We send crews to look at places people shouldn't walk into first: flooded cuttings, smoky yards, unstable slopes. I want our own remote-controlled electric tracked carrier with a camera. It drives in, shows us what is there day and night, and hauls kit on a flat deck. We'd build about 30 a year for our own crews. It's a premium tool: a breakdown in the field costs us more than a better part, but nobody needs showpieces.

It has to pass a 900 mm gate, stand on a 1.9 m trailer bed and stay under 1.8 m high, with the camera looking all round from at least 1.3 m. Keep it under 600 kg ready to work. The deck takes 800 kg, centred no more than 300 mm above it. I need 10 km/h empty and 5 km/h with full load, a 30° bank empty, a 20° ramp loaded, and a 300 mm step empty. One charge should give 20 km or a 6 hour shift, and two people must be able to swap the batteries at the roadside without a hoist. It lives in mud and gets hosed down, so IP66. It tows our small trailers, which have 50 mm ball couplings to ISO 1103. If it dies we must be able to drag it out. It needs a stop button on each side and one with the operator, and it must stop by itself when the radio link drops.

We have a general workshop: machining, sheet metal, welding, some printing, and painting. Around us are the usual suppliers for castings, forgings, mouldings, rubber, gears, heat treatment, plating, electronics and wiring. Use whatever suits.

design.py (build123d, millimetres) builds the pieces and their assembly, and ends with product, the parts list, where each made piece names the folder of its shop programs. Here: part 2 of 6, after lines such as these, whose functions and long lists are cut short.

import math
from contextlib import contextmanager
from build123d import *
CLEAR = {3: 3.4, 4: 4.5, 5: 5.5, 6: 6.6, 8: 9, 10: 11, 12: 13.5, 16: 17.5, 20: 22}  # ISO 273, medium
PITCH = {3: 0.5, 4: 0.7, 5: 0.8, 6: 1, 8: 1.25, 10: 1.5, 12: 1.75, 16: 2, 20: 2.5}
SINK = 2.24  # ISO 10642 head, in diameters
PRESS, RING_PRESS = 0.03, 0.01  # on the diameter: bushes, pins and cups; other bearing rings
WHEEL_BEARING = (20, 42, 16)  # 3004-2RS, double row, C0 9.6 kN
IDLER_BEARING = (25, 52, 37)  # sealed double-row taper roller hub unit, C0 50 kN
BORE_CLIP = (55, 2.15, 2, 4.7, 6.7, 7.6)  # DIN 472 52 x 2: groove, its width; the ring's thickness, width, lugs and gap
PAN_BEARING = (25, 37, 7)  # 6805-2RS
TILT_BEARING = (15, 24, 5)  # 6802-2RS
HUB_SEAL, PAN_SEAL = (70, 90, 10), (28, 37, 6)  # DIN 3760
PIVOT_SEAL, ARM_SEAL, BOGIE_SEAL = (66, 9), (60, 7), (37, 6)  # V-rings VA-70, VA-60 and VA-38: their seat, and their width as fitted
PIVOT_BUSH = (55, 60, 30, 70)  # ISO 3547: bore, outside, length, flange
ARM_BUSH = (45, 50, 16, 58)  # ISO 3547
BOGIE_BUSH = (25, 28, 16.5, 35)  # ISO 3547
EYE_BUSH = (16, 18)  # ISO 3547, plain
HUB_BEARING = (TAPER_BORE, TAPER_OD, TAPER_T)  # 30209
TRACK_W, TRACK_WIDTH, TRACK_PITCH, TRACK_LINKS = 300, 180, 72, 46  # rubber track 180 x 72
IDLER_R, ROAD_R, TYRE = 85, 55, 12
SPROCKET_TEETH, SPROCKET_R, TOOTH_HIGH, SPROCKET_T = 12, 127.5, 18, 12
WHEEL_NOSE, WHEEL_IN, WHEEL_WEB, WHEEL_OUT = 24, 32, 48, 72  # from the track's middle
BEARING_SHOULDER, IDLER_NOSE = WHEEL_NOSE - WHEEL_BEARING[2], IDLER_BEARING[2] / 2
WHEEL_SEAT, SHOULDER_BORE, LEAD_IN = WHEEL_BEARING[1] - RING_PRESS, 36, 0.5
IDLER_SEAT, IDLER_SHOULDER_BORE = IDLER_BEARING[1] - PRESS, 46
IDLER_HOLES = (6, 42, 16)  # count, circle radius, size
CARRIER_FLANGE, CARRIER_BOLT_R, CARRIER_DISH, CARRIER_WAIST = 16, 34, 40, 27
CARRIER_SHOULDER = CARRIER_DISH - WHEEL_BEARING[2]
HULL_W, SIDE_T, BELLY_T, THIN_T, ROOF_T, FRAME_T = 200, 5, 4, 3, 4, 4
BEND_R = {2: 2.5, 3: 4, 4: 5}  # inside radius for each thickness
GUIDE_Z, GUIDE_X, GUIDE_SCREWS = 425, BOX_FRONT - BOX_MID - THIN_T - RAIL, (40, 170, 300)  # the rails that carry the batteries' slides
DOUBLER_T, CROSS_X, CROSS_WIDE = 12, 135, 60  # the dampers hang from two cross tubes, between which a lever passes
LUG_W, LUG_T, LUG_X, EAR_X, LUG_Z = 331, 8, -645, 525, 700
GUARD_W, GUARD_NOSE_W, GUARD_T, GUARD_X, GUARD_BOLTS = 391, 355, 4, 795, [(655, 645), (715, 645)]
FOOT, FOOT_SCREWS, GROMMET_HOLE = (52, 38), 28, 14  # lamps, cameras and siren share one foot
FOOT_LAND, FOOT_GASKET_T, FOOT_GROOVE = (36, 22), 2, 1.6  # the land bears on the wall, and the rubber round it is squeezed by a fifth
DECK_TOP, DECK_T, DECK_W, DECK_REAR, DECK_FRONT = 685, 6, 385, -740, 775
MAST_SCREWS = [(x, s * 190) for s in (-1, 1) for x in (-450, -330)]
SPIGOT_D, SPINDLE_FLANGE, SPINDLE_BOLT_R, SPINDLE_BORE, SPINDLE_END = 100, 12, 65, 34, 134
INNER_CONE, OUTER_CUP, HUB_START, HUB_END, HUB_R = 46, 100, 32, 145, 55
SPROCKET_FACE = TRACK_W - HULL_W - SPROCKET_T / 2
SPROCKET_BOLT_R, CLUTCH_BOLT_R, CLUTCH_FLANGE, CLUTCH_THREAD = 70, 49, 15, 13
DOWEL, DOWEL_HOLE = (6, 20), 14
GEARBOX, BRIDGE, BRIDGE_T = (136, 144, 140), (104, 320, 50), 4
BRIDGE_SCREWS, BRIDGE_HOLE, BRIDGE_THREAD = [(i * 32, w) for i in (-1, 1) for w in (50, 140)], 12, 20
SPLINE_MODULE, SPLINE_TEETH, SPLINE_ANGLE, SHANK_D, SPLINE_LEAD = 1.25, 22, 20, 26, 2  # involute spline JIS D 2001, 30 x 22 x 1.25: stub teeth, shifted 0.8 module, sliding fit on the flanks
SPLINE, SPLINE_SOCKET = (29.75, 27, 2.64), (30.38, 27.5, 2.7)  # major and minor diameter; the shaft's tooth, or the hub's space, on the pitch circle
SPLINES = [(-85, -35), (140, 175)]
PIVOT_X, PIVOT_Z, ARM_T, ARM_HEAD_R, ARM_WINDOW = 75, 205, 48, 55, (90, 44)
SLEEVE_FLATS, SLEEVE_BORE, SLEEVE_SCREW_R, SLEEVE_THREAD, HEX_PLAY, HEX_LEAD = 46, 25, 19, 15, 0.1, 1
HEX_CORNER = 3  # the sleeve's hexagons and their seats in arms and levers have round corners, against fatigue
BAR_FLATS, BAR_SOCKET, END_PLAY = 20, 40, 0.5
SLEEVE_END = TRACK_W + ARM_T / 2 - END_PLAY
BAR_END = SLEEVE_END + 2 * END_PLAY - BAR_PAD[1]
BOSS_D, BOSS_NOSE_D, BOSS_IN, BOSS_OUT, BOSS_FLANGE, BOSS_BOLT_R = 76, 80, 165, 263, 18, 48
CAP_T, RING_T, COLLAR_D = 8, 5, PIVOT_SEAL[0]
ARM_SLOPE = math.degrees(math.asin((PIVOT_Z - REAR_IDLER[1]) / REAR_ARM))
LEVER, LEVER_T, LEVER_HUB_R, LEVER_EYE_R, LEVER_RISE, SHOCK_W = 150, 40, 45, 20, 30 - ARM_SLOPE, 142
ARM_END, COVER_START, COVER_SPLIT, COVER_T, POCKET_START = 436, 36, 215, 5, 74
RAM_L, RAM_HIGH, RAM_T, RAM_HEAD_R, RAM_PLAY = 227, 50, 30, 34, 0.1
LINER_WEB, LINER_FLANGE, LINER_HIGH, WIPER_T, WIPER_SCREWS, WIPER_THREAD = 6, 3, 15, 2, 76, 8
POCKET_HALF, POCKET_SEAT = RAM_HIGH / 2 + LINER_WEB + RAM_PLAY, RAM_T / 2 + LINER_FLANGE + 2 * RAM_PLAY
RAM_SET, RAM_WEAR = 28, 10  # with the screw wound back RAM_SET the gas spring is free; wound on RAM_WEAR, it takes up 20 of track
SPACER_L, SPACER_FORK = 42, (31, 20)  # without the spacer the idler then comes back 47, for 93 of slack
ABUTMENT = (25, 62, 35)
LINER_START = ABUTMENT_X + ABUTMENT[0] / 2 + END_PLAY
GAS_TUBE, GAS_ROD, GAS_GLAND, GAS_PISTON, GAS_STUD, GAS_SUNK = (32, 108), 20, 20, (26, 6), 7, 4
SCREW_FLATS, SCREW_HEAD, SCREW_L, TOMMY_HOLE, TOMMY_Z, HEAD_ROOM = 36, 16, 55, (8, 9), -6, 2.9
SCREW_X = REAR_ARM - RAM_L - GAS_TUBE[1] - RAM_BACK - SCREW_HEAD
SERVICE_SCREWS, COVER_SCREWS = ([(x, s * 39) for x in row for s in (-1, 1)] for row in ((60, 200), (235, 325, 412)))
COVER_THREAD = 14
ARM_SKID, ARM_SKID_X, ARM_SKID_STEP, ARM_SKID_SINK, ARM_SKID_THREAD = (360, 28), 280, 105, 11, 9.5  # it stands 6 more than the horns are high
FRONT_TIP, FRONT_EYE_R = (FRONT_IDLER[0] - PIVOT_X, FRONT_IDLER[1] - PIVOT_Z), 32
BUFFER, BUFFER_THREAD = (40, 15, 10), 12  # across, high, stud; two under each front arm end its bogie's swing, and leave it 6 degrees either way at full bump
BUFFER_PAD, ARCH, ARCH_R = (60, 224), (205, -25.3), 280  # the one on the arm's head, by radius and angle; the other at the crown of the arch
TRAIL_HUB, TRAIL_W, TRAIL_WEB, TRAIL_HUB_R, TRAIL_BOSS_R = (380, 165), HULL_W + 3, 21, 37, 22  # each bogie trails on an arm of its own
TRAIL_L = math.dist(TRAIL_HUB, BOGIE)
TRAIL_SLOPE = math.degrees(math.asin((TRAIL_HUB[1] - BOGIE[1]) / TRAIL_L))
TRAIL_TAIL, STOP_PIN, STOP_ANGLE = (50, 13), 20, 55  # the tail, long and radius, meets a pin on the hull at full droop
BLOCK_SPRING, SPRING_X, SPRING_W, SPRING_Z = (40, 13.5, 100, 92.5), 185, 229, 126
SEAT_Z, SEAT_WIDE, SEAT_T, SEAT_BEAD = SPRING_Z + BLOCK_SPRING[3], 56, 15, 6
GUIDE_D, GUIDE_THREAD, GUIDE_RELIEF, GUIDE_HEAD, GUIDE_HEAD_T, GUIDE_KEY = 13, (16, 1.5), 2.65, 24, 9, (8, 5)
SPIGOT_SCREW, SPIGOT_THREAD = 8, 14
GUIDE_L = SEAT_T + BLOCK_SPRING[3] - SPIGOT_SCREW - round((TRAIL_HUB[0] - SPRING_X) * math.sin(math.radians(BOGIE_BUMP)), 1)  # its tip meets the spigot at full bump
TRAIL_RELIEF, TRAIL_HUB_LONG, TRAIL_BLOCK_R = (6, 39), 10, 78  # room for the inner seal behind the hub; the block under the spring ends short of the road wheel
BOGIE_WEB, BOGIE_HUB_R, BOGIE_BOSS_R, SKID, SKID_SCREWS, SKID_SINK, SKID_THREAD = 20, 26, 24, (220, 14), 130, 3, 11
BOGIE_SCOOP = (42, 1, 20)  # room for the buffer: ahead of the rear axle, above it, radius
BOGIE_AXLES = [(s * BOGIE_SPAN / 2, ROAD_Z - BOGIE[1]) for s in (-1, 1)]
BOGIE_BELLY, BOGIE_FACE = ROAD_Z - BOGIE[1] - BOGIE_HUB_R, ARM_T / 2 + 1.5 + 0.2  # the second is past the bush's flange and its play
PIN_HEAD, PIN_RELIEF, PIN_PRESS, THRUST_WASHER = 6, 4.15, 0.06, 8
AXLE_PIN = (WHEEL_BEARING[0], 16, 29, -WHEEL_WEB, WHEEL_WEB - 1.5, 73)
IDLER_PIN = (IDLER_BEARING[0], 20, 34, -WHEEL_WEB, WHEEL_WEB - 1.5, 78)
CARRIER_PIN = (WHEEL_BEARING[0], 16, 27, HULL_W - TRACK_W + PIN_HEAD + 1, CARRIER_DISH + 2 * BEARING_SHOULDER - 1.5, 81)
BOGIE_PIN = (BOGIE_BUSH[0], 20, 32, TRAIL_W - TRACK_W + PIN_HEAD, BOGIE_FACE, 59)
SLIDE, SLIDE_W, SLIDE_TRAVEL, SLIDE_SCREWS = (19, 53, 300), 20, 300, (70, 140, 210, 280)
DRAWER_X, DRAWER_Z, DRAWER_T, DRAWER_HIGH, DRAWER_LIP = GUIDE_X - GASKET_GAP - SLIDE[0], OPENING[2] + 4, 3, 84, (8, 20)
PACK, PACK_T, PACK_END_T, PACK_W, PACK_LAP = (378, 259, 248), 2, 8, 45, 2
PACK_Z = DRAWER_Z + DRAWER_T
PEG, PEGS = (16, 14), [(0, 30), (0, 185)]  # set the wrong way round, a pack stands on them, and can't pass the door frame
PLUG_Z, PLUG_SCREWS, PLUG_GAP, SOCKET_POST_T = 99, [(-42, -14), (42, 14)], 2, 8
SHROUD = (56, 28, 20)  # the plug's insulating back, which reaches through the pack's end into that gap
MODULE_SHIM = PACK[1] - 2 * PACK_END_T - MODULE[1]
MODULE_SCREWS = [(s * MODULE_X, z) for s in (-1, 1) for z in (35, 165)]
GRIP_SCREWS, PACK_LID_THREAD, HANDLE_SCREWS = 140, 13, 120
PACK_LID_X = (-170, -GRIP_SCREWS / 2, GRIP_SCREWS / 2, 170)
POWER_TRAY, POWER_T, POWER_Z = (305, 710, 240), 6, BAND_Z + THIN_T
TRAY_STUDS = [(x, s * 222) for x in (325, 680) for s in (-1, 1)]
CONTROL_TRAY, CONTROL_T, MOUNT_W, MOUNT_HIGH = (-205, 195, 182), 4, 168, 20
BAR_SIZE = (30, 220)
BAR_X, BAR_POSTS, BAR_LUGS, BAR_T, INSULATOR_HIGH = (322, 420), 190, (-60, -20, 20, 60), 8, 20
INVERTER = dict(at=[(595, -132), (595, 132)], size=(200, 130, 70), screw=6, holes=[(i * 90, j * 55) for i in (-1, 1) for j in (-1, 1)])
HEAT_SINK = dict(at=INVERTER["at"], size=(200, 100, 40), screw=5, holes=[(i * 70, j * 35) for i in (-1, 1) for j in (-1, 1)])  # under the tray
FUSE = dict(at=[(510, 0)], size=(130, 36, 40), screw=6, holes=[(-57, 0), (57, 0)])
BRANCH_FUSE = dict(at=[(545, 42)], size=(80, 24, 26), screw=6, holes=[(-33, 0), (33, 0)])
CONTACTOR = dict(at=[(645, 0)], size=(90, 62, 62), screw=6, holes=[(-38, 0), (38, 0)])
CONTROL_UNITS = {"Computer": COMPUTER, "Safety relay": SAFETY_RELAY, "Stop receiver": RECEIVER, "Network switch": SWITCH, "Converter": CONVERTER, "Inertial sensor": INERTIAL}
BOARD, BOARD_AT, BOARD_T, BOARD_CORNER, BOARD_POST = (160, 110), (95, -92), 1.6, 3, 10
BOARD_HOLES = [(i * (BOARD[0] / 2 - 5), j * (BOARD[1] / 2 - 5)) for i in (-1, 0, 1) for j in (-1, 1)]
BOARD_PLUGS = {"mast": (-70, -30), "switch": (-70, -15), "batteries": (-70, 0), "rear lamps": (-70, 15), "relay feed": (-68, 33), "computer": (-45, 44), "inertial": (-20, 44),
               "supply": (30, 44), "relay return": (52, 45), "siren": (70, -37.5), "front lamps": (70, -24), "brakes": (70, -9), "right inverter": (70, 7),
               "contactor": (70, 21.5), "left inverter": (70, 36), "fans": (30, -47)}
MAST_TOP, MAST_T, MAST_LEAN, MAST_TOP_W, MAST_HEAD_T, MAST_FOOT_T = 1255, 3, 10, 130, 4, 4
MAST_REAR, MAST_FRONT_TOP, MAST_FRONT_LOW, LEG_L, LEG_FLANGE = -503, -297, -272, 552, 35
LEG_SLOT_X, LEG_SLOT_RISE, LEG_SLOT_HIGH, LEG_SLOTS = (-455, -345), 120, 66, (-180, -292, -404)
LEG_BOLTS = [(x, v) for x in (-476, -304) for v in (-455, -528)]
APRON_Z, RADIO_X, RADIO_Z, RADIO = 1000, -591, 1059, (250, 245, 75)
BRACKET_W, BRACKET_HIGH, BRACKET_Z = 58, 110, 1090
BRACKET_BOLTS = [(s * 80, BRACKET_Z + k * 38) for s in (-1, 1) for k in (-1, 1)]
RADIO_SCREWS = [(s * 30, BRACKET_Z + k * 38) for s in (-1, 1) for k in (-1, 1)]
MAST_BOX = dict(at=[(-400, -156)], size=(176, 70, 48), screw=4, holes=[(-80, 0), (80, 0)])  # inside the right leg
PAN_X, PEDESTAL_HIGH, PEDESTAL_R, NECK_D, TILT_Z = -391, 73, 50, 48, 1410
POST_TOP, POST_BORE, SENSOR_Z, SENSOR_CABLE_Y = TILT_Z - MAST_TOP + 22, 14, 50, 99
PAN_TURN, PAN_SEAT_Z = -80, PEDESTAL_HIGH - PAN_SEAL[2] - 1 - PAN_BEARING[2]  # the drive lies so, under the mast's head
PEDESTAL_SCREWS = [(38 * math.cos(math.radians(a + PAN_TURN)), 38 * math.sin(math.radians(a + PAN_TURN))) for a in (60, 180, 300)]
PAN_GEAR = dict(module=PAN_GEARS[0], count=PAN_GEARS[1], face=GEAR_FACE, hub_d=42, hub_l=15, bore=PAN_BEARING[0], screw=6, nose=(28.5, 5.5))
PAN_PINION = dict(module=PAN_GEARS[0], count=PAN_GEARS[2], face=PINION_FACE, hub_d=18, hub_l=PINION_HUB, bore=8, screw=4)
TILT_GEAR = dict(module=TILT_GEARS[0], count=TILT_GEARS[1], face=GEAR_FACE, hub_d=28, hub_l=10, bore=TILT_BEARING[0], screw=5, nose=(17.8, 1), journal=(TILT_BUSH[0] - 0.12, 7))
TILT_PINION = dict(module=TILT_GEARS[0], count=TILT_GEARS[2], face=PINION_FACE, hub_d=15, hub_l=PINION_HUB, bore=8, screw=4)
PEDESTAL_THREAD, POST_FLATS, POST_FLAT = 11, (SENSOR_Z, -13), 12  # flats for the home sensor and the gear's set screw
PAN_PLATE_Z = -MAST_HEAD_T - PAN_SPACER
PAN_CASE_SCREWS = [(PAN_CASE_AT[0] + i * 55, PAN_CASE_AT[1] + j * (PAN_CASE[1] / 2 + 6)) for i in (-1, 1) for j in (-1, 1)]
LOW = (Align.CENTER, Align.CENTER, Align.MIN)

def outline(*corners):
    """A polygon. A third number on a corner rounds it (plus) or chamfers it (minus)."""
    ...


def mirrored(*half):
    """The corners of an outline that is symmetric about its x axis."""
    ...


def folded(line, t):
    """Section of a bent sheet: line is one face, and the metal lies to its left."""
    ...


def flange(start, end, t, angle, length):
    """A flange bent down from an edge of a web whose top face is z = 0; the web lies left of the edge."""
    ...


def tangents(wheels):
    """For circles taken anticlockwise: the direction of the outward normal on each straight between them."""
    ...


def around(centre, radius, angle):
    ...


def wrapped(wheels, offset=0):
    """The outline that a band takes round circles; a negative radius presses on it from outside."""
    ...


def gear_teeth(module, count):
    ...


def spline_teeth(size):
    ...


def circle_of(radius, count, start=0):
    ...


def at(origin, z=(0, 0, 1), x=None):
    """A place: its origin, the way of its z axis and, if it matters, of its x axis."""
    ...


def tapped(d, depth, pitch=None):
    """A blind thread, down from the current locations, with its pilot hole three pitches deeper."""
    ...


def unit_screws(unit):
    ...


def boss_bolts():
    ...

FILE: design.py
def round_the_land(inner, outer):
    """A band round a foot's land, from one distance to the other."""
    with BuildSketch() as band:
        for grow, mode in ((outer, Mode.ADD), (inner, Mode.SUBTRACT)):
            RectangleRounded(FOOT_LAND[0] + 2 * grow, FOOT_LAND[1] + 2 * grow, 3 + grow, mode=mode)
    return band.sketch


def make_foot_gasket():
    with BuildPart() as gasket:
        extrude(round_the_land(0.5, 4.5), amount=FOOT_GASKET_T)
    return gasket.part


def corner_guard(side):
    top, bottom, ear = DECK_TOP - DECK_T - 2, 525, LUG_Z + 18
    face = Plane.XZ.offset(-side * GUARD_W)
    with BuildPart() as guard:
        with BuildSketch(Plane.XY.offset(bottom)):
            add(folded([(GUARD_X, side * GUARD_NOSE_W), (GUARD_X, side * GUARD_W), (EAR_X - 45, side * GUARD_W)][::side], GUARD_T))
        extrude(amount=ear - bottom)
        with BuildSketch(face):
            add(outline((EAR_X - 45, 595, 10), (650, 595, 30), (GUARD_X - 35, bottom, 10), (GUARD_X + 5, bottom), (GUARD_X + 5, top), (EAR_X + 50, top, 10), (EAR_X + 22, ear, 12),
                        (EAR_X - 22, ear, 12), (EAR_X - 45, top, 15)))
            add(outline((500, 612, 6), (625, 612, 6), (605, 648, 6), (500, 648, 6)), mode=Mode.SUBTRACT)
            add(outline((675, 615, 6), (760, 560, 6), (760, 615, 6)), mode=Mode.SUBTRACT)
            with Locations(*GUARD_BOLTS, (EAR_X, LUG_Z)):
                Circle(CLEAR[10] / 2, mode=Mode.SUBTRACT)
        extrude(amount=GUARD_W, both=True, mode=Mode.INTERSECT)
    return guard.part


def make_right_guard():
    return corner_guard(-1)


def make_left_guard():
    return corner_guard(1)


# ================================================================ drive: a fully floating hub, z outward from the hull's side
def make_spindle():
    bore, seat, land, nut = SPINDLE_BORE / 2, HUB_BEARING[0] / 2, HUB_SEAL[0] / 2, OUTER_CUP + HUB_BEARING[2]
    journal = seat + RING_PRESS / 2
    with BuildPart() as spindle:
        with BuildSketch(Plane.XZ):
            add(outline((bore, -9, -0.5), (SPIGOT_D / 2 - 0.02, -9, -1), (SPIGOT_D / 2 - 0.02, 0), (79, 0, -0.5), (79, SPINDLE_FLANGE, -1), (land, SPINDLE_FLANGE, 3),
                        (land, INNER_CONE - 2, -1), (28, INNER_CONE - 2), (28, INNER_CONE), (journal, INNER_CONE, 0.8), (journal, nut - 3.5), (seat - 1.2, nut - 3.5),
                        (seat - 1.2, nut - 0.35), (seat, nut - 0.35), (seat, SPINDLE_END, -1.2), (bore, SPINDLE_END, -0.5)))  # M45 x 1.5 for a KM9 nut
        revolve(axis=Axis.Z)
        with PolarLocations(SPINDLE_BOLT_R, 6):
            Hole(CLEAR[10] / 2)
    return spindle.part


def dowel_spots():
    return circle_of(CLUTCH_BOLT_R, 2, 90)


def make_sprocket_hub():
    cup, seal, pilot, collar = (HUB_BEARING[1] - PRESS) / 2, HUB_SEAL[1] / 2, HUB_R - 0.08, SPROCKET_FACE - 12
    with BuildPart() as hub:
        with BuildSketch(Plane.XZ):
            add(outline((seal, HUB_START, -1), (HUB_R, HUB_START, -1), (HUB_R, collar, 3), (83, collar, -1), (83, SPROCKET_FACE, -0.5), (pilot, SPROCKET_FACE),
                        (pilot, HUB_END, -0.5), (cup, HUB_END, -0.5), (cup, OUTER_CUP), (cup - 4, OUTER_CUP), (cup - 4, INNER_CONE + HUB_BEARING[2]),
                        (cup, INNER_CONE + HUB_BEARING[2]), (cup, HUB_START + HUB_SEAL[2], -0.5), (seal, HUB_START + HUB_SEAL[2])))
        revolve(axis=Axis.Z)
        with PolarLocations(SPROCKET_BOLT_R, 6):
            Hole(6)  # M12
        with Locations(*[(x, y, HUB_END) for x, y in circle_of(CLUTCH_BOLT_R, 6)]):
            tapped(6, CLUTCH_THREAD)
        with Locations(*[(x, y, HUB_END) for x, y in dowel_spots()]):
            Hole((DOWEL[0] - PRESS) / 2, DOWEL_HOLE)
    return hub.part


def make_sprocket():
    tip = SPROCKET_R + TOOTH_HIGH
    with BuildPart() as sprocket:
        with BuildSketch():
            Circle(SPROCKET_R)
            with PolarLocations(0, SPROCKET_TEETH):
                add(outline(*mirrored((SPROCKET_R - 6, 18), (tip, 7, 5))))
            Circle(HUB_R, mode=Mode.SUBTRACT)
            with PolarLocations(SPROCKET_BOLT_R, 6):
                Circle(CLEAR[12] / 2, mode=Mode.SUBTRACT)
            with PolarLocations(SPROCKET_BOLT_R, 6, 30):  # screws hold it here on the mill
                Circle(CLEAR[6] / 2, mode=Mode.SUBTRACT)
            for k in range(6):  # windows that let mud out
                SlotArc(CenterArc((0, 0), 99, 60 * k + 16, 28), 26, mode=Mode.SUBTRACT)
        extrude(amount=SPROCKET_T)
    return sprocket.part


def make_drive_shaft():
    first, last, blank, lead = SPLINES[0][0], SPLINES[1][1], SPLINE[0] / 2 + 1, SPLINE_LEAD + 1
    centre = 3 * math.tan(math.radians(30))  # a centre hole in each end
    with BuildPart() as shaft:
        with Locations((0, 0, SPLINES[0][1])):
            Cylinder(SHANK_D / 2, SPLINES[1][0] - SPLINES[0][1], align=LOW)
        for start, end in SPLINES:
            extrude(Plane.XY.offset(start) * spline_teeth(SPLINE), amount=end - start)
        revolve(Plane.XZ * outline((0, first + 3), (centre, first), (blank, first, -lead), (blank, last, -lead), (centre, last), (0, last - 3)), axis=Axis.Z, mode=Mode.INTERSECT)
    return shaft.part


def bridge_screws():
    return [(x, s * w) for x, w in BRIDGE_SCREWS for s in (-1, 1)]


def make_gearbox_bridge():
    """Ties the two gearboxes into one cross beam, so that the tracks' pull on the spindles doesn't bend the side plates."""
    half, length, high = BRIDGE[0] / 2, *BRIDGE[1:]
    with BuildPart() as bridge:
        extrude(Plane.XZ * folded([(-half, high), (-half, 0), (half, 0), (half, high)], BRIDGE_T), amount=length / 2, both=True)
        with Locations(*bridge_screws()):
            Hole(BRIDGE_HOLE / 2)
    return bridge.part


# ================================================================ suspension: z outward, x along the arm
def hexagon(flats, turn=0, corner=0):
    with BuildSketch() as plan:
        RegularPolygon(flats / 2, 6, major_radius=False, rotation=turn)
        if corner:
            fillet(plan.vertices(), corner)
    return plan.sketch


def make_torsion_bar():
    """The anti-roll spring: it floats on rubber pads between the caps, and carries only the difference between a left and a right arm."""
    r = BAR_FLATS * 0.6
    with BuildPart() as bar:
        extrude(hexagon(BAR_FLATS), amount=BAR_END, both=True)
        revolve(Plane.XZ * outline(*mirrored((0, BAR_END), (r, BAR_END, -3.5))), axis=Axis.Z, mode=Mode.INTERSECT)
    return bar.part


def make_pivot_boss():
    """Bolted to the hull's side; both bushes sit in one bore, and the outer one's flange lies flush."""
    bore, r, nose, rim, sunk = PIVOT_BUSH[1] / 2, BOSS_D / 2, BOSS_NOSE_D / 2, BOSS_BOLT_R + 10, BOSS_OUT - (PIVOT_BUSH[1] - PIVOT_BUSH[0]) / 2
    face, recess = HULL_W + BOSS_FLANGE, PIVOT_BUSH[3] / 2 + 0.2
    with BuildPart() as boss:
        with BuildSketch(Plane.XZ):
            add(outline((bore, BOSS_IN, -1), (r, BOSS_IN, -1), (r, HULL_W), (rim, HULL_W, -0.5), (rim, face, -1), (nose, face, 2), (nose, BOSS_OUT, -0.3), (recess, BOSS_OUT),
                        (recess, sunk), (bore, sunk, -1)))
        revolve(axis=Axis.Z)
        with Locations(*[(x, y, face) for x, y in boss_bolts()]):
            Hole(5, BOSS_FLANGE)  # M10
    return boss.part


def cap_screws():
    return circle_of(SLEEVE_SCREW_R, 6)


def ring_screws():
    return circle_of(SLEEVE_SCREW_R, 3)


def sleeve_hexagons():
    """Where the lever sits and where the arm sits."""
    return (SHOCK_W - LEVER_T / 2 + END_PLAY, SHOCK_W + LEVER_T / 2), (TRACK_W - ARM_T / 2, SLEEVE_END)


def sleeve_blank():
    (start, shoulder), (collar, end) = sleeve_hexagons()
    journal, corner, bore, pilot = PIVOT_BUSH[0] / 2 - 0.02, SLEEVE_FLATS * 0.58, SLEEVE_BORE / 2, BAR_FLATS / 2
    return outline((bore, start), (corner, start, -3), (corner, shoulder), (journal, shoulder + journal - corner), (journal, BOSS_OUT + END_PLAY), (COLLAR_D / 2, BOSS_OUT + END_PLAY, -0.5),
                   (COLLAR_D / 2, collar, -0.5), (corner, collar), (corner, end, -3), (pilot, end, -2), (pilot, end - BAR_SOCKET + 0.6 * (bore - pilot)), (bore, end - BAR_SOCKET))


def make_pivot_sleeve():
    """Carries one arm's moment to its lever: sized for 5200 N m, a laden stop at 0.6 g, with 300 MPa of shear."""
    seats = sleeve_hexagons()
    with BuildPart() as sleeve:
        revolve(Plane.XZ * sleeve_blank(), axis=Axis.Z)
        for start, end in seats:
            with BuildSketch(Plane.XY.offset(start)):
                Circle(SLEEVE_FLATS)
                add(hexagon(SLEEVE_FLATS, corner=HEX_CORNER), mode=Mode.SUBTRACT)
            extrude(amount=end - start, mode=Mode.SUBTRACT)
        extrude(hexagon(BAR_FLATS + HEX_PLAY), amount=SLEEVE_END, mode=Mode.SUBTRACT)
        with Locations(*[(x, y, SLEEVE_END) for x, y in cap_screws()], *[at((x, y, seats[0][0]), (0, 0, -1)) for x, y in ring_screws()]):
            tapped(6, SLEEVE_THREAD)
    return sleeve.part


def hex_bore(turn=0):
    return hexagon(SLEEVE_FLATS + HEX_PLAY, turn, HEX_CORNER)


def hex_seat(t, turn=0):
    """What is cut from an arm or lever for the sleeve: the hexagon, with a lead-in on both faces."""
    r = SLEEVE_FLATS / 2
    with BuildPart() as seat:
        extrude(hex_bore(turn), amount=t / 2, both=True)
        revolve(Plane.XZ * outline(*mirrored((0, t / 2), (r + HEX_LEAD, t / 2), (r - 1, t / 2 - HEX_LEAD - 1))), axis=Axis.Z)
    return seat.part


def lever_plan():
    return wrapped([((0, 0), LEVER_HUB_R), ((LEVER, 0), LEVER_EYE_R)])


def make_lever():
    with BuildPart() as lever:
        extrude(lever_plan(), amount=LEVER_T / 2, both=True)
        add(hex_seat(LEVER_T, 30), mode=Mode.SUBTRACT)
        with Locations((LEVER, 0)):
            Hole(EYE_BUSH[1] / 2)
    return lever.part


def make_lever_ring():
    with BuildPart() as ring:
        with BuildSketch():
            Circle(COLLAR_D / 2)
            Circle(SLEEVE_BORE / 2, mode=Mode.SUBTRACT)
            with Locations(*ring_screws()):
                Circle(CLEAR[6] / 2, mode=Mode.SUBTRACT)
        extrude(amount=RING_T)
    return ring.part


def make_bar_cap():
    """Clamps an arm against its sleeve's collar."""
    with BuildPart() as cap:
        with BuildSketch(Plane.XZ):
            add(outline((0, 0), (COLLAR_D / 2, 0, -0.5), (COLLAR_D / 2, CAP_T, -3), (0, CAP_T)))
        revolve(axis=Axis.Z)
        with Locations(*cap_screws()):
            Hole(CLEAR[6] / 2)
    return cap.part


def rear_arm_circles():
    return [((0, 0), ARM_HEAD_R), ((ARM_END - 3, -42), 3), ((ARM_END - 3, 42), 3)]


def rear_arm_plan():
    return wrapped(rear_arm_circles())


def arm_edge(k):
    """The middle of the skid's seat on one long edge; z points away from the arm."""
    normal = tangents(rear_arm_circles())[0]
    (x, y), (u, v) = around(around((0, 0), ARM_HEAD_R, normal), ARM_SKID_X, normal + math.pi / 2), around((0, 0), 1, normal)
    return at((x, -k * y, 0), (u, -k * v, 0), (-v, -k * u, 0))


def arm_skid_screws():
    return [(k * ARM_SKID_STEP, 0) for k in (-1, 0, 1)]


def ram_pocket():
    """Room for spacer, tension screw, gas spring, liners and ram."""
    return outline(*mirrored((POCKET_START, POCKET_HALF, 9.5), (ARM_END + 20, POCKET_HALF)))


def screw_room():
    """The screw's tip runs in here while the spacer is out."""
    with BuildSketch() as room:
        with Locations((POCKET_START, 0)):
            RectangleRounded(2 * SPACER_FORK[0], SPACER_FORK[1], 6.5)
    return room.sketch


def head_room():
    """A hollow in the pocket's floor, in which the corners of the tension screw's head can turn."""
    with BuildSketch() as hollow:
        with Locations((SCREW_X + (SCREW_HEAD + RAM_WEAR - RAM_SET) / 2, 0)):
            RectangleRounded(SCREW_HEAD + RAM_WEAR + RAM_SET + 14, 24, 6.5)
    return hollow.sketch


def wiper_screws():
    return [at((ARM_END, s * WIPER_SCREWS / 2, 0), (1, 0, 0)) for s in (-1, 1)]


def make_rear_arm():
    with BuildPart() as arm:
        extrude(rear_arm_plan(), amount=ARM_T / 2, both=True)
        add(hex_seat(ARM_T), mode=Mode.SUBTRACT)
        with Locations((COVER_START - 0.5, 0, POCKET_SEAT)):  # the covers lie flush
            Box(ARM_END, 3 * ARM_HEAD_R, ARM_T, align=(Align.MIN, Align.CENTER, Align.MIN), mode=Mode.SUBTRACT)
        with BuildSketch():
            add([ram_pocket(), screw_room()])
        extrude(amount=POCKET_SEAT, both=True, mode=Mode.SUBTRACT)
        extrude(head_room(), amount=-POCKET_SEAT - HEAD_ROOM, mode=Mode.SUBTRACT)
        with Locations(*[(x, y, POCKET_SEAT) for x, y in SERVICE_SCREWS + COVER_SCREWS]):
            tapped(6, COVER_THREAD)
        with Locations(*wiper_screws()):
            tapped(5, WIPER_THREAD)
        with Locations(*[spot for k in (-1, 1) for spot in on(arm_edge(k), arm_skid_screws())]):  # on both edges, as one arm serves either side
            tapped(5, ARM_SKID_THREAD)
    return arm.part


def cover_plan(start, end, screws):
    with BuildSketch() as plan:
        add(rear_arm_plan())
        with Locations((start, 0)):
            Rectangle(end - start, 3 * ARM_HEAD_R, align=(Align.MIN, Align.CENTER), mode=Mode.INTERSECT)
        with Locations(*screws):
            Circle(CLEAR[6] / 2, mode=Mode.SUBTRACT)
    return plan.sketch


def make_arm_cover():
    with BuildPart() as cover:
        extrude(cover_plan(COVER_SPLIT + 0.5, ARM_END + 1, COVER_SCREWS), amount=COVER_T)
    return cover.part


def make_service_cover():
    """Over screw and spacer; the ram stays guided while it is off."""
    with BuildPart() as cover:
        extrude(cover_plan(COVER_START, COVER_SPLIT, SERVICE_SCREWS), amount=COVER_T)
    return cover.part


def make_ram_liner():
    """A channel along x, open toward +z; one lies on each edge of the ram, between abutment and wiper."""
    groove = RAM_T + 2 * RAM_PLAY
    with BuildPart() as liner:
        Box(ARM_END - LINER_START, groove + 2 * LINER_FLANGE, LINER_HIGH, align=(Align.MIN, Align.CENTER, Align.MIN))
        with Locations((0, 0, LINER_WEB)):
            Box(ARM_END, groove, LINER_HIGH, align=(Align.MIN, Align.CENTER, Align.MIN), mode=Mode.SUBTRACT)
    return liner.part


def mouth_frame(play):
    with BuildPart() as frame:
        with BuildSketch():
            RectangleRounded(WIPER_SCREWS + 12, ARM_T - 2, 3)
            Rectangle(RAM_HIGH + 2 * play, RAM_T + 2 * play, mode=Mode.SUBTRACT)
            with GridLocations(WIPER_SCREWS, 0, 2, 1):
                Circle(CLEAR[5] / 2, mode=Mode.SUBTRACT)
        extrude(amount=WIPER_T)
    return frame.part


def make_ram_wiper():
    return mouth_frame(-0.3)


def make_wiper_plate():
    return mouth_frame(1)


def bearing_seats():
    """What is cut for a pair of road wheel bearings, with a shoulder between them."""
    seat, half = WHEEL_SEAT / 2, ARM_T / 2
    with BuildPart() as seats:
        revolve(Plane.XZ * outline(*mirrored((0, half), (seat + LEAD_IN, half), (seat, half - LEAD_IN), (seat, BEARING_SHOULDER), (SHOULDER_BORE / 2, BEARING_SHOULDER))), axis=Axis.Z)
    return seats.part


def idler_seat():
    """What is cut for an idler's hub unit: it goes in from +z against a shoulder, and a circlip holds it."""
    seat, half, clip, through = IDLER_SEAT / 2, ARM_T / 2, IDLER_NOSE + BORE_CLIP[1], IDLER_SHOULDER_BORE / 2
    with BuildPart() as bore:
        with BuildSketch(Plane.XZ):
            add(outline((0, -half), (through, -half), (through, -IDLER_NOSE), (seat, -IDLER_NOSE), (seat, IDLER_NOSE), (BORE_CLIP[0] / 2, IDLER_NOSE), (BORE_CLIP[0] / 2, clip),
                        (seat, clip), (seat, half - LEAD_IN), (seat + LEAD_IN, half), (0, half)))
        revolve(axis=Axis.Z)
    return bore.part


def ram_plan():
    with BuildSketch() as plan:
        add(outline(*mirrored((0, RAM_HIGH / 2), (-RAM_L, RAM_HIGH / 2, 3))))
        Circle(RAM_HEAD_R)
        fillet(plan.vertices().filter_by_position(Axis.X, -RAM_HEAD_R, -10), 12)
    return plan.sketch


def make_ram():
    """Its shank is plain all round, so the wiper seals it over the whole stroke."""
    with BuildPart() as ram:
        extrude(ram_plan(), amount=RAM_T / 2, both=True)
        Cylinder(RAM_HEAD_R, ARM_T)
        add(idler_seat(), mode=Mode.SUBTRACT)
        with Locations(at((-RAM_L, 0, 0), (-1, 0, 0))):
            tapped(6, GAS_STUD + 2)
    return ram.part


def make_abutment():
    with BuildPart() as block:
        Box(*ABUTMENT)
        with Locations(at((ABUTMENT[0] / 2, 0, 0), (1, 0, 0))):
            Hole(8)  # M16
    return block.part


def spacer_plan():
    fork, half = SPACER_L - SPACER_FORK[0], ABUTMENT[1] / 2
    return outline(*mirrored((0, half, 10), (SPACER_L, half), (SPACER_L, SPACER_FORK[1] / 2), (fork, SPACER_FORK[1] / 2, 7.5)))


def make_track_spacer():
    """It stands behind the abutment, and is lifted out to change a track."""
    with BuildPart() as spacer:
        extrude(spacer_plan(), amount=ABUTMENT[2] / 2, both=True)
    return spacer.part


def tommy_holes():
    return [at((x, y, TOMMY_Z), (x, y, 0), (0, 0, 1)) for x, y in circle_of(SCREW_FLATS / 2, 6, 30)]


def make_tension_screw():
    """Its head holds the gas spring's rod, and stops its tube at peak drive. A bar turns it; the service cover lies over a flat, and locks it."""
    r = SCREW_FLATS * 0.57
    with BuildPart() as screw:
        with BuildSketch(Plane.XZ):
            add(outline((0, -SCREW_HEAD), (r, -SCREW_HEAD, -1), (r, 0), (6.5, 0), (6.5, PIN_RELIEF), (8, PIN_RELIEF), (8, SCREW_L, -1.5), (0, SCREW_L)))  # M16
        revolve(axis=Axis.Z)
        extrude(hexagon(SCREW_FLATS), amount=SCREW_L, both=True, mode=Mode.INTERSECT)
        with Locations(*tommy_holes()):
            Hole(TOMMY_HOLE[0] / 2, TOMMY_HOLE[1])
        with Locations(at((0, 0, -SCREW_HEAD), (0, 0, -1))):
            Hole(GAS_ROD / 2 + 0.5, GAS_SUNK)
            tapped(6, GAS_SUNK + GAS_STUD + 2)
    return screw.part


def buffer_spots():
    """Their z points away from the front arm."""
    way = around((0, 0), 1, math.radians(BUFFER_PAD[1]))
    return [at(Vector(way) * BUFFER_PAD[0], (*way, 0), (0, 0, 1)), at((*ARCH, 0), (0, -1, 0), (0, 0, 1))]


def make_front_arm():
    half = BUFFER[0] / 2
    pad = [(tuple((buffer_spots()[0] * Pos(0, s * half, -5)).position)[:2], 5) for s in (1, -1)]
    arch = [((ARCH[0] + s * half, ARCH[1] - ARCH_R), -ARCH_R) for s in (-1, 1)]
    with BuildPart() as arm:
        with BuildSketch():
            add(wrapped([((0, 0), ARM_HEAD_R), *pad, *arch, (FRONT_TIP, FRONT_EYE_R), ((220, -48), 120)]))
            with Locations((290, 6)):
                SlotOverall(*ARM_WINDOW, rotation=-22, mode=Mode.SUBTRACT)
        extrude(amount=ARM_T / 2, both=True)
        add(hex_seat(ARM_T, -ARM_SLOPE), mode=Mode.SUBTRACT)
        with Locations(FRONT_TIP):
            add(idler_seat(), mode=Mode.SUBTRACT)
        with Locations(*buffer_spots()):
            tapped(8, BUFFER_THREAD)
    return arm.part

def spring_pad(side):
    """Where the spring stands on a bogie's arm, whose x runs from its hub to the bogie's pin; z is the spring's axis, and x points ahead."""
    return Rot(0, 0, side * TRAIL_SLOPE) * at((TRAIL_HUB[0] - SPRING_X, side * (SPRING_Z - TRAIL_HUB[1]), SPRING_W - TRAIL_W), (0, side, 0), (-1, 0, 0))


def bogie_arm_plan(side):
    hub, pad = ((0, 0), TRAIL_HUB_R), spring_pad(side)
    notch = [(*tuple((pad * Pos(x, 0, z)).position)[:2], *r) for x, z, *r in ((-80, 0), (27, 0, 12), (50, 40), (-80, 40))]
    with BuildSketch() as plan:
        add(wrapped([((-TRAIL_TAIL[0], 0), TRAIL_TAIL[1]), hub, ((TRAIL_L, 0), TRAIL_BOSS_R), hub]))
        add(outline(*notch[::-side]), mode=Mode.SUBTRACT)
    return plan.sketch


def bogie_arm_bosses(side):
    """What stands on the web: the hub, and the block that holds the bogie's pin and bears the spring."""
    with BuildSketch() as block:
        add(bogie_arm_plan(side))
        with Locations((TRAIL_L, 0)):
            Circle(TRAIL_BLOCK_R, mode=Mode.INTERSECT)
    return wrapped([((0, 0), TRAIL_HUB_R - 1), ((TRAIL_HUB_LONG, 0), TRAIL_HUB_R - 2)]), block.sketch


def bogie_arm(side):
    """Its web passes between the hull and the inner road wheel."""
    plan, bosses = bogie_arm_plan(side), bogie_arm_bosses(side)
    with BuildPart() as arm:
        extrude(plan, amount=TRAIL_WEB, dir=(0, 0, 1))
        for boss in bosses:
            extrude(boss, amount=ARM_T, dir=(0, 0, 1))
        Cylinder(TRAIL_RELIEF[1], TRAIL_RELIEF[0], align=LOW, mode=Mode.SUBTRACT)
        Hole(ARM_BUSH[1] / 2)
        with Locations(at((TRAIL_L, 0, 0), (0, 0, -1))):
            CounterBoreHole(BOGIE_PIN[0] / 2, BOGIE_PIN[2] / 2 + 0.5, PIN_HEAD, ARM_T)
        with Locations(spring_pad(side)):
            tapped(SPIGOT_SCREW, SPIGOT_THREAD)
    return arm.part


def make_right_bogie_arm():
    return bogie_arm(-1)


def make_left_bogie_arm():
    return bogie_arm(1)


def make_spring_guide():
    """It is screwed down through the seat, z = 0, into the spring's bore."""
    r, thread, head, (key, deep) = GUIDE_D / 2, GUIDE_THREAD[0] / 2, GUIDE_HEAD / 2, GUIDE_KEY
    with BuildPart() as guide:
        with BuildSketch(Plane.XZ):
            add(outline((0, -GUIDE_L), (r, -GUIDE_L, -1.5), (r, -SEAT_T), (thread, -SEAT_T, -1), (thread, -GUIDE_RELIEF), (r, -GUIDE_RELIEF), (r, 0), (head, 0), (head, GUIDE_HEAD_T, -1),
                        (0, GUIDE_HEAD_T)))
        revolve(axis=Axis.Z)
        with Locations((0, 0, GUIDE_HEAD_T)):
            Hole(key / 2, deep + 1)
        extrude(Plane.XY.offset(GUIDE_HEAD_T) * hexagon(key + HEX_PLAY), amount=-deep, mode=Mode.SUBTRACT)
    return guide.part


def bogie_bosses():
    return [(BOGIE_AXLES[0], BOGIE_HUB_R), (BOGIE_AXLES[1], BOGIE_HUB_R), ((0, 0), BOGIE_BOSS_R)]


def bogie_plan():
    (x, z), (ahead, above, r) = BOGIE_AXLES[0], BOGIE_SCOOP
    return wrapped([*bogie_bosses(), ((x + ahead, z + above + r), -r)])


def skid_screws():
    return [at((s * SKID_SCREWS / 2, BOGIE_BELLY, 0), (0, -1, 0)) for s in (-1, 1)]


def make_bogie():
    """Its web runs between the track's two rows of horns."""
    with BuildPart() as beam:
        extrude(bogie_plan(), amount=BOGIE_WEB / 2, both=True)
        for centre, r in bogie_bosses():
            with Locations(centre):
                Cylinder(r, ARM_T)
        Hole(BOGIE_BUSH[1] / 2)
        with Locations(*BOGIE_AXLES):
            add(bearing_seats(), mode=Mode.SUBTRACT)
        with Locations(*skid_screws()):
            tapped(5, SKID_THREAD)
    return beam.part


def skid_bar(size, ramp):
    """It runs between the two rows of horns; z points down."""
    half, high = size[0] / 2, size[1]
    lead = high / math.tan(math.radians(ramp))
    with BuildPart() as bar:
        extrude(Plane.XZ * outline((-half, 0), (half, 0), (half - lead, high), (lead - half, high)), amount=BOGIE_WEB / 2, both=True)
    return bar.part


def make_bogie_skid():
    """The track's cores slide on it when a stone lifts them, before the horns reach the bogie's boss."""
    with BuildPart() as skid:
        add(skid_bar(SKID, 30))
        with Locations((-SKID_SCREWS / 2, 0, SKID[1]), (SKID_SCREWS / 2, 0, SKID[1])):
            CounterSinkHole(CLEAR[5] / 2, SINK * 2.5 + SKID_SINK, counter_sink_angle=90)
    return skid.part


def make_arm_skid():
    """It does the same for the rear arm, its covers and the wiper."""
    with BuildPart() as skid:
        add(skid_bar(ARM_SKID, 45))
        with Locations(*[(x, y, ARM_SKID[1]) for x, y in arm_skid_screws()]):
            CounterBoreHole(CLEAR[5] / 2, 5, ARM_SKID_SINK)
    return skid.part


def headed_pin(d, screw, head_d, seat, shoulder, end):
    """A pin from its head at z = seat, threaded beyond the shoulder; a key in its tip holds it while the nut is turned."""
    r, relief, key = d / 2 - 0.01, screw / 2 - 0.75 * PITCH[screw], screw / 2
    with BuildPart() as pin:
        with BuildSketch(Plane.XZ):
            add(outline((0, seat - PIN_HEAD), (head_d / 2, seat - PIN_HEAD, -1), (head_d / 2, seat), (r, seat), (r, shoulder, -0.8), (relief, shoulder), (relief, shoulder + PIN_RELIEF),
                        (screw / 2, shoulder + PIN_RELIEF), (screw / 2, end, -1.5), (0, end)))
        revolve(axis=Axis.Z)
        with Locations((0, 0, end)):
            Hole(key / 2, key + 3)
        extrude(Plane.XY.offset(end) * hexagon(key + HEX_PLAY), amount=-key, mode=Mode.SUBTRACT)
    return pin.part


def make_axle():
    return headed_pin(*AXLE_PIN)


def make_idler_axle():
    return headed_pin(*IDLER_PIN)


def make_carrier_axle():
    return headed_pin(*CARRIER_PIN)


def make_bogie_pin():
    """The seat under its head is pressed into the arm, behind a lead-in taper; the journal beyond passes the bore freely."""
    r, start = BOGIE_PIN[0] / 2, BOGIE_PIN[3]
    end = start + ARM_T - PIN_HEAD
    with BuildPart() as pin:
        add(headed_pin(*BOGIE_PIN))
        with BuildSketch(Plane.XZ):
            add(outline((0, start), (r + PIN_PRESS / 2, start), (r + PIN_PRESS / 2, end - 2), (r - 0.01, end), (0, end)))
        revolve(axis=Axis.Z)
    return pin.part


def distance_ring(shank, outside, length, play=0.5):
    with BuildPart() as ring:
        Cylinder(outside / 2, length)
        Hole((shank + play) / 2)
    return ring.part


def make_bogie_sleeve():
    """It keeps the bogie off its arm, and carries the inner seal; retaining compound shuts its bore."""
    return distance_ring(BOGIE_PIN[0], BOGIE_SEAL[0], TRACK_W - BOGIE_FACE - TRAIL_W - ARM_T, play=0)


def make_thrust_washer():
    """It carries the outer seal."""
    return distance_ring(BOGIE_PIN[1], BOGIE_SEAL[0], THRUST_WASHER)


def make_bearing_spacer():
    return distance_ring(WHEEL_BEARING[0], 26, 2 * BEARING_SHOULDER)


def make_carrier_spacer():
    return distance_ring(WHEEL_BEARING[0], 26, 2 * CARRIER_SHOULDER)


def wheel_section(radius, bore, nose):
    rim, hub = radius - TYRE, 0.65 * bore
    dish = rim - (14 if radius > ROAD_R else 9)
    return outline((bore / 2, nose, -0.5), (hub, nose), (hub, WHEEL_IN - 6), (hub + 6, WHEEL_IN), (rim, WHEEL_IN, -1), (rim, WHEEL_OUT, -1), (dish, WHEEL_OUT, -1),
                   (dish - 3, WHEEL_WEB, 3), (bore / 2, WHEEL_WEB, -0.5))


def make_idler_wheel():
    with BuildPart() as wheel:
        revolve(Plane.XZ * wheel_section(IDLER_R, IDLER_BEARING[0], IDLER_NOSE), axis=Axis.Z)
        with PolarLocations(IDLER_HOLES[1], IDLER_HOLES[0]):
            Hole(IDLER_HOLES[2] / 2)
    return wheel.part


def make_road_wheel():
    with BuildPart() as wheel:
        revolve(Plane.XZ * wheel_section(ROAD_R, WHEEL_BEARING[0], WHEEL_NOSE), axis=Axis.Z)
    return wheel.part


def tyre(radius):
    """Vulcanised onto its wheel."""
    half, bore = (WHEEL_OUT - WHEEL_IN) / 2 - 1, radius - TYRE
    with BuildPart() as band:
        with BuildSketch(Plane.XZ):
            add(outline((bore, -half), (radius, -half, 4), (radius, half, 4), (bore, half)))
        revolve(axis=Axis.Z)
    return band.part


def make_idler_tyre():
    return tyre(IDLER_R)


def make_road_tyre():
    return tyre(ROAD_R)


def make_carrier_housing():
    """It holds the roller's fixed axle, whose head lies sunk against the hull."""
    wall, bore, seat = HULL_W - TRACK_W, CARRIER_PIN[0] / 2, CARRIER_PIN[3]
    with BuildPart() as housing:
        with BuildSketch(Plane.XZ):
            add(outline((14.5, wall, -0.5), (44, wall, -0.5), (44, wall + CARRIER_FLANGE, -1), (20, wall + CARRIER_FLANGE, 3), (20, -CARRIER_DISH - 10), (13, -CARRIER_DISH - 3),
                        (13, -CARRIER_DISH), (bore, -CARRIER_DISH), (bore, seat, -0.5), (14.5, seat)))
        revolve(axis=Axis.Z)
        with PolarLocations(CARRIER_BOLT_R, 4):
            Hole(4)  # M8
    return housing.part


def make_carrier_roller():
    """It bears the top run on both sides of the horns."""
    seat = WHEEL_SEAT / 2
    half = [(CARRIER_WAIST, WHEEL_IN), (ROAD_R, WHEEL_IN, -2), (ROAD_R, WHEEL_OUT, -2), (ROAD_R - 7, WHEEL_OUT, -1), (ROAD_R - 10, CARRIER_DISH, 3), (seat, CARRIER_DISH, -0.5),
            (seat, CARRIER_SHOULDER), (SHOULDER_BORE / 2, CARRIER_SHOULDER)]
    with BuildPart() as roller:
        revolve(Plane.XZ * outline(*mirrored(*half)), axis=Axis.Z)
    return roller.part


# ================================================================ battery packs: y outward from the plug's end
def make_battery_shell():
    half = PACK[0] / 2
    with BuildPart() as shell:
        extrude(Plane.XZ * folded([(-half, PACK[2]), (-half, 0), (half, 0), (half, PACK[2])], PACK_T), amount=PACK[1], dir=(0, 1, 0))
        with Locations(*PEGS):
            Hole(PEG[0] / 2 + 0.3)
    return shell.part


def battery_end(threads, cable_hole=False):
    half = PACK[0] / 2 - PACK_T
    with BuildPart() as end:
        with BuildSketch():
            add(outline((-half, PACK_T, 4), (half, PACK_T, 4), (half, PACK[2]), (-half, PACK[2])))
            with Locations(*MODULE_SCREWS):
                Circle(CLEAR[8] / 2, mode=Mode.SUBTRACT)
            with Locations(*threads):
                Circle(2.5, mode=Mode.SUBTRACT)  # M5
            if cable_hole:
                with Locations((0, PLUG_Z)):
                    SlotOverall(SHROUD[0] + 1, SHROUD[1] + 1, rotation=90, mode=Mode.SUBTRACT)
        extrude(amount=PACK_END_T)
        with Locations(*[at((x, PACK[2], PACK_END_T / 2), (0, 1, 0)) for x in PACK_LID_X]):
            tapped(4, PACK_LID_THREAD)
    return end.part


def make_plug_end():
    return battery_end([(x, PLUG_Z + z) for x, z in PLUG_SCREWS], cable_hole=True)


def handle_screws():
    return [(s * (HANDLE_SCREWS / 2 + 16), PLUG_Z) for s in (-1, 1)]


def make_handle_end():
    return battery_end(handle_screws())


def pack_lid_screws():
    return [(x, y) for x in PACK_LID_X for y in (PACK_END_T / 2, PACK[1] - PACK_END_T / 2)]


def make_battery_lid():
    with BuildPart() as lid:
        with BuildSketch():
            with Locations((0, PACK[1] / 2)):
                RectangleRounded(PACK[0], PACK[1] + 2 * PACK_LAP, 4)
            with Locations(*pack_lid_screws()):
                Circle(CLEAR[4] / 2, mode=Mode.SUBTRACT)
        extrude(amount=PACK_T)
    return lid.part


def make_module_shim():
    """Cut from 2 to 6 thick, and chosen to fill what the welded case leaves."""
    low, high = (z for x, z in MODULE_SCREWS if x > 0)
    with BuildPart() as shim:
        with BuildSketch():
            with Locations((0, (low + high) / 2)):
                SlotCenterToCenter(high - low + 20, 30, rotation=90)
            with Locations((0, low), (0, high)):
                Circle(CLEAR[10] / 2, mode=Mode.SUBTRACT)
        extrude(amount=MODULE_SHIM)
    return shim.part


def drawer_screws():
    return [at((k * (DRAWER_X - DRAWER_T), w - PACK_W, GUIDE_Z - PACK_Z), (-k, 0, 0)) for k in (-1, 1) for w in SLIDE_SCREWS]


def make_battery_drawer():
    """The pack stands on z = 0; flared lips lead it in from above."""
    top = DRAWER_HIGH - DRAWER_T
    half = [(DRAWER_X, -DRAWER_T), (DRAWER_X, top), (DRAWER_X + DRAWER_LIP[0], top + DRAWER_LIP[1])]
    with BuildPart() as drawer:
        extrude(Plane.XZ.offset(PACK_LAP) * folded([(-x, z) for x, z in half[::-1]] + half, DRAWER_T), amount=PACK[1] + 2 * PACK_LAP, dir=(0, 1, 0))
        with BuildSketch():
            with Locations((-DRAWER_X / 2, PACK[1] / 2), (DRAWER_X / 2, PACK[1] / 2)):
                RectangleRounded(DRAWER_X - 60, PACK[1] - 70, 20)
        extrude(amount=-DRAWER_T, mode=Mode.SUBTRACT)
        with Locations(*drawer_screws(), *[at((x, y, -DRAWER_T), (0, 0, -1)) for x, y in PEGS]):
            CounterSinkHole(CLEAR[4] / 2, SINK * 2, DRAWER_T, 90)
    return drawer.part


def make_drawer_peg():
    r, high = PEG[0] / 2, PEG[1]
    with BuildPart() as peg:
        revolve(Plane.XZ * outline((0, 0), (r, 0), (r, 4), (r - 4, high), (0, high)), axis=Axis.Z)
        Hole(2)  # M4
    return peg.part


# ================================================================ trays, bus bars and board
def insulator_spots():
    return [(x, s * BAR_POSTS / 2) for x in BAR_X for s in (-1, 1)]


def power_tray_threads():
    return insulator_spots() + [spot for unit in (INVERTER, FUSE, BRANCH_FUSE, CONTACTOR) for spot in unit_screws(unit)]


def mount_spots():
    return [(i * CROSS_X, j * MOUNT_W) for i in (-1, 1) for j in (-1, 1)]


def make_power_tray():
    rear, front, half = POWER_TRAY
    with BuildPart() as tray:
        with BuildSketch():
            add(outline(*mirrored((rear, half, 10), (front, half, 10))))
            with Locations((sum(BAR_X) / 2, 0)):  # battery cables
                RectangleRounded(60, 90, 10, mode=Mode.SUBTRACT)
            with Locations((465, -132), (465, 132)):  # motor cables
                RectangleRounded(44, 130, 10, mode=Mode.SUBTRACT)
            with Locations(*TRAY_STUDS):
                Circle(4, mode=Mode.SUBTRACT)
            with Locations(*power_tray_threads()):
                Circle(3, mode=Mode.SUBTRACT)  # M6
        extrude(amount=POWER_T)
        with Locations(*[(x, y, POWER_T) for x, y in unit_screws(HEAT_SINK)]):
            CounterSinkHole(CLEAR[5] / 2, SINK * 2.5 + 0.2, counter_sink_angle=90)
    return tray.part


def make_control_tray():
    rear, front, half = CONTROL_TRAY
    with BuildPart() as tray:
        with BuildSketch():
            add(outline(*mirrored((rear, half, 10), (front, half, 10))))
            with Locations(*mount_spots()):
                Circle(CLEAR[6] / 2, mode=Mode.SUBTRACT)
            with Locations(*[spot for unit in CONTROL_UNITS.values() for spot in unit_screws(unit)]):
                Circle(2, mode=Mode.SUBTRACT)  # M4
            with Locations(BOARD_AT):
                with Locations(*BOARD_HOLES):
                    Circle(1.5, mode=Mode.SUBTRACT)  # M3
        extrude(amount=CONTROL_T)
    return tray.part


def make_bus_bar():
    with BuildPart() as bar:
        with BuildSketch():
            Rectangle(*BAR_SIZE)
            with GridLocations(0, BAR_POSTS, 1, 2):
                Circle(CLEAR[6] / 2, mode=Mode.SUBTRACT)
            with Locations(*[(0, y) for y in BAR_LUGS]):
                Circle(4, mode=Mode.SUBTRACT)  # M8 for the cable lugs
        extrude(amount=BAR_T)
    return bar.part


def make_controller_board():
    with BuildPart() as board:
        with BuildSketch():
            RectangleRounded(*BOARD, BOARD_CORNER)
            with Locations(*BOARD_HOLES):
                Circle(1.6, mode=Mode.SUBTRACT)
            with Locations(BOARD_PLUGS["supply"]), Locations((0, -3)), GridLocations(12.35, 1, 2, 1):  # the pegs of a Mega-Fit header
                Circle(1.5, mode=Mode.SUBTRACT)
        extrude(amount=BOARD_T)
    return board.part


# ================================================================ mast
def leg_plane(side):
    """The outer face of a leg; its origin lies where the top bend begins, and its y runs along the leg."""
    lean, outer = math.radians(MAST_LEAN), BEND_R[MAST_T] + MAST_T
    return Plane(origin=(0, side * MAST_TOP_W, MAST_TOP - MAST_HEAD_T - outer * (1 - math.sin(lean))), x_dir=(1, 0, 0), z_dir=(0, side * math.cos(lean), math.sin(lean)))


def mast_box_screws():
    (x, v), = MAST_BOX["at"]
    return [(x, v + along) for along, _ in MAST_BOX["holes"]]


def leg(box_screws=()):
    outer = BEND_R[MAST_T] + MAST_T
    rear, top, low = MAST_REAR + outer, MAST_FRONT_TOP - outer, MAST_FRONT_LOW - outer
    start = 6  # the side flanges begin under the top bend
    with BuildPart() as channel:
        with BuildSketch():
            add(outline((rear, -LEG_L), (low, -LEG_L), (top, -start), (top - 5, -start), (top - 5, 0), (rear + 5, 0), (rear + 5, -start), (rear, -start)))
            for v in LEG_SLOTS:
                corners = [(x, v + i * LEG_SLOT_RISE / 2 + j * LEG_SLOT_HIGH / 2, 9) for x, i, j in ((LEG_SLOT_X[0], -1, 1), (LEG_SLOT_X[0], -1, -1), (LEG_SLOT_X[1], 1, -1), (LEG_SLOT_X[1], 1, 1))]
                add(outline(*corners), mode=Mode.SUBTRACT)
            with Locations(*LEG_BOLTS):
                Circle(CLEAR[8] / 2, mode=Mode.SUBTRACT)
            for spot in box_screws:
                with Locations(spot):
                    Circle(CLEAR[4] / 2, mode=Mode.SUBTRACT)
        extrude(amount=-MAST_T)
        add(flange((rear, -start), (rear, -LEG_L), MAST_T, 90, LEG_FLANGE - outer))
        add(flange((low, -LEG_L), (top, -start), MAST_T, 90, LEG_FLANGE - outer))
        add(flange((top - 5, 0), (rear + 5, 0), MAST_T, 90 - MAST_LEAN, 16))
    return channel.part


def make_right_leg():
    return leg(mast_box_screws())


def make_left_leg():
    with BuildPart() as channel:
        add(mirror(leg(), Plane.XZ, mode=Mode.PRIVATE))
    return channel.part


def make_mast_head():
    half, rear = MAST_TOP_W - 10, MAST_REAR - MAST_HEAD_T
    spread = half + (MAST_TOP - 30 - APRON_Z) * math.tan(math.radians(MAST_LEAN))
    with BuildPart() as head:
        extrude(Plane.XZ * folded([(MAST_FRONT_TOP, MAST_TOP), (rear, MAST_TOP), (rear, APRON_Z)], MAST_HEAD_T), amount=spread, both=True)
        with BuildSketch(Plane.YZ):
            add(outline((-spread, APRON_Z, 10), (spread, APRON_Z, 10), (half, MAST_TOP - 30), (half, MAST_TOP + 5), (-half, MAST_TOP + 5), (-half, MAST_TOP - 30)))
            with Locations(*BRACKET_BOLTS):
                Circle(CLEAR[6] / 2, mode=Mode.SUBTRACT)
        extrude(amount=-rear, both=True, mode=Mode.INTERSECT)
        with Locations((PAN_X, 0, MAST_TOP)):
            Hole(16.5)
            with Locations(*PEDESTAL_SCREWS):
                Hole(CLEAR[6] / 2)
            with Locations(*PAN_CASE_SCREWS):
                Hole(CLEAR[4] / 2)
            with Locations((0, SENSOR_CABLE_Y)):
                Hole(GROMMET_HOLE / 2)  # the home sensor's cable
    return head.part


def make_mast_foot():
    """Symmetric about the middle of its bolts, so that one piece serves both legs."""
    slope = leg_plane(1)
    middle, half = (LEG_BOLTS[0][0] + LEG_BOLTS[-1][0]) / 2, (LEG_BOLTS[-1][0] - LEG_BOLTS[0][0]) / 2
    ear, heel = -LEG_BOLTS[0][1] - 18, (slope.origin.Z + MAST_FOOT_T * slope.z_dir.Z - DECK_TOP) / -slope.y_dir.Z
    face = [slope.from_local_coords((0, v, MAST_FOOT_T)) for v in (heel, ear)]
    with BuildPart() as foot:
        extrude(Plane.YZ * folded([(MAST_SCREWS[-1][1] - 20, DECK_TOP), *[(p.Y, p.Z) for p in face]], MAST_FOOT_T), amount=half + 18, both=True)
        with BuildSketch(slope):
            add(outline((-half + 16, ear - 1), (half - 16, ear - 1), (half - 36, ear + 62, 12), (-half + 36, ear + 62, 12)))
            with Locations(*[(x - middle, -v) for x, v in LEG_BOLTS]):
                Circle(CLEAR[8] / 2)
        extrude(amount=MAST_FOOT_T + 1, both=True, mode=Mode.SUBTRACT)
        with Locations(*[(x - middle, y, DECK_TOP + MAST_FOOT_T) for x, y in MAST_SCREWS if y > 0]):
            Hole(CLEAR[8] / 2, MAST_FOOT_T)
    return foot.part


def make_radio_bracket():
    apron, wing = MAST_REAR - MAST_HEAD_T, BRACKET_BOLTS[-1][0] + 14
    line = [(apron, -wing), (apron, -BRACKET_W + MAST_T), (RADIO_X + MAST_T, -BRACKET_W + MAST_T)]
    with BuildPart() as bracket:
        extrude(Plane.XY.offset(BRACKET_Z) * folded(mirrored(*line), MAST_T), amount=BRACKET_HIGH / 2, both=True)
        with BuildSketch(Plane.YZ):
            with Locations(*BRACKET_BOLTS, *RADIO_SCREWS):
                Circle(CLEAR[6] / 2)
        extrude(amount=RADIO_X, mode=Mode.SUBTRACT)
    return bracket.part


# ================================================================ pan and tilt: z up from the mast's top
def make_pedestal():
    seat, wide, neck = (PAN_BEARING[1] - RING_PRESS) / 2, PAN_BEARING[2], NECK_D / 2 + 1
    with BuildPart() as pedestal:
        with BuildSketch(Plane.XZ):
            add(outline((seat, 0, -0.5), (PEDESTAL_R, 0, -0.5), (PEDESTAL_R, 8, 4), (neck, 40, 22), (neck, PEDESTAL_HIGH, -1), (seat, PEDESTAL_HIGH, -0.5), (seat, PAN_SEAT_Z),
                        (seat - 2, PAN_SEAT_Z), (seat - 2, wide), (seat, wide)))
        revolve(axis=Axis.Z)
        with Locations(*[at((x, y, 0), (0, 0, -1)) for x, y in PEDESTAL_SCREWS]):
            tapped(6, PEDESTAL_THREAD)
        with Locations(at((0, neck, SENSOR_Z), (0, 1, 0))):
            Hole(4, neck)  # M8 x 1, home sensor
    return pedestal.part


def make_pan_post():
    journal, bore, foot = PAN_BEARING[0] / 2 - 0.01, POST_BORE / 2, PAN_PLATE_Z + 0.5
    seat, shoulder, land = (PAN_BEARING[0] + RING_PRESS) / 2, PAN_SEAT_Z + PAN_BEARING[2], PAN_SEAL[0] / 2
    with BuildPart() as post:
        with BuildSketch(Plane.XZ):
            add(outline((bore, foot, -0.5), (journal, foot, -0.8), (journal, PAN_SEAT_Z - 1), (seat, PAN_SEAT_Z), (seat, shoulder), (land, shoulder, -0.5),
                        (land, PEDESTAL_HIGH + 1), (NECK_D / 2, PEDESTAL_HIGH + 1, -0.5), (NECK_D / 2, POST_TOP, -3), (bore, POST_TOP)))
        revolve(axis=Axis.Z)
        with Locations((0, 0, POST_TOP)):
            Hole(8, POST_TOP - TILT_Z + MAST_TOP)  # M16: its plug clamps the tilt shaft
        with Locations(at((0, 0, TILT_Z - MAST_TOP), (0, 1, 0))):
            Hole(TILT_BEARING[0] / 2)
        for z in POST_FLATS:
            with Locations((0, journal - 1.5, z)):
                Box(2 * journal, 5, POST_FLAT, align=(Align.CENTER, Align.MIN, Align.CENTER), mode=Mode.SUBTRACT)
    return post.part


def gear(module, count, face, hub_d, hub_l, bore, screw, nose=None, journal=None):
    """Teeth from z = 0, then the hub with a set screw toward +y, then a nose that bears on an inner ring; a journal stands behind the teeth."""
    with BuildPart() as wheel:
        extrude(gear_teeth(module, count), amount=face)
        Cylinder(hub_d / 2, face + hub_l, align=LOW)
        if nose:
            Cylinder(nose[0] / 2, face + hub_l + nose[1], align=LOW)
        if journal:
            revolve(Plane.XZ * outline((0, 0), (0, -journal[1]), (journal[0] / 2, -journal[1], -0.5), (journal[0] / 2, 0)), axis=Axis.Z)
        Hole(bore / 2)
        with Locations(at((0, hub_d / 2, face + hub_l / 2), (0, 1, 0))):
            Hole(screw / 2, hub_d / 2)
    return wheel.part


def make_pan_gear():
    return gear(**PAN_GEAR)


def make_pan_pinion():
    return gear(**PAN_PINION)


def make_tilt_gear():
    return gear(**TILT_GEAR)


def make_tilt_pinion():
    return gear(**TILT_PINION)
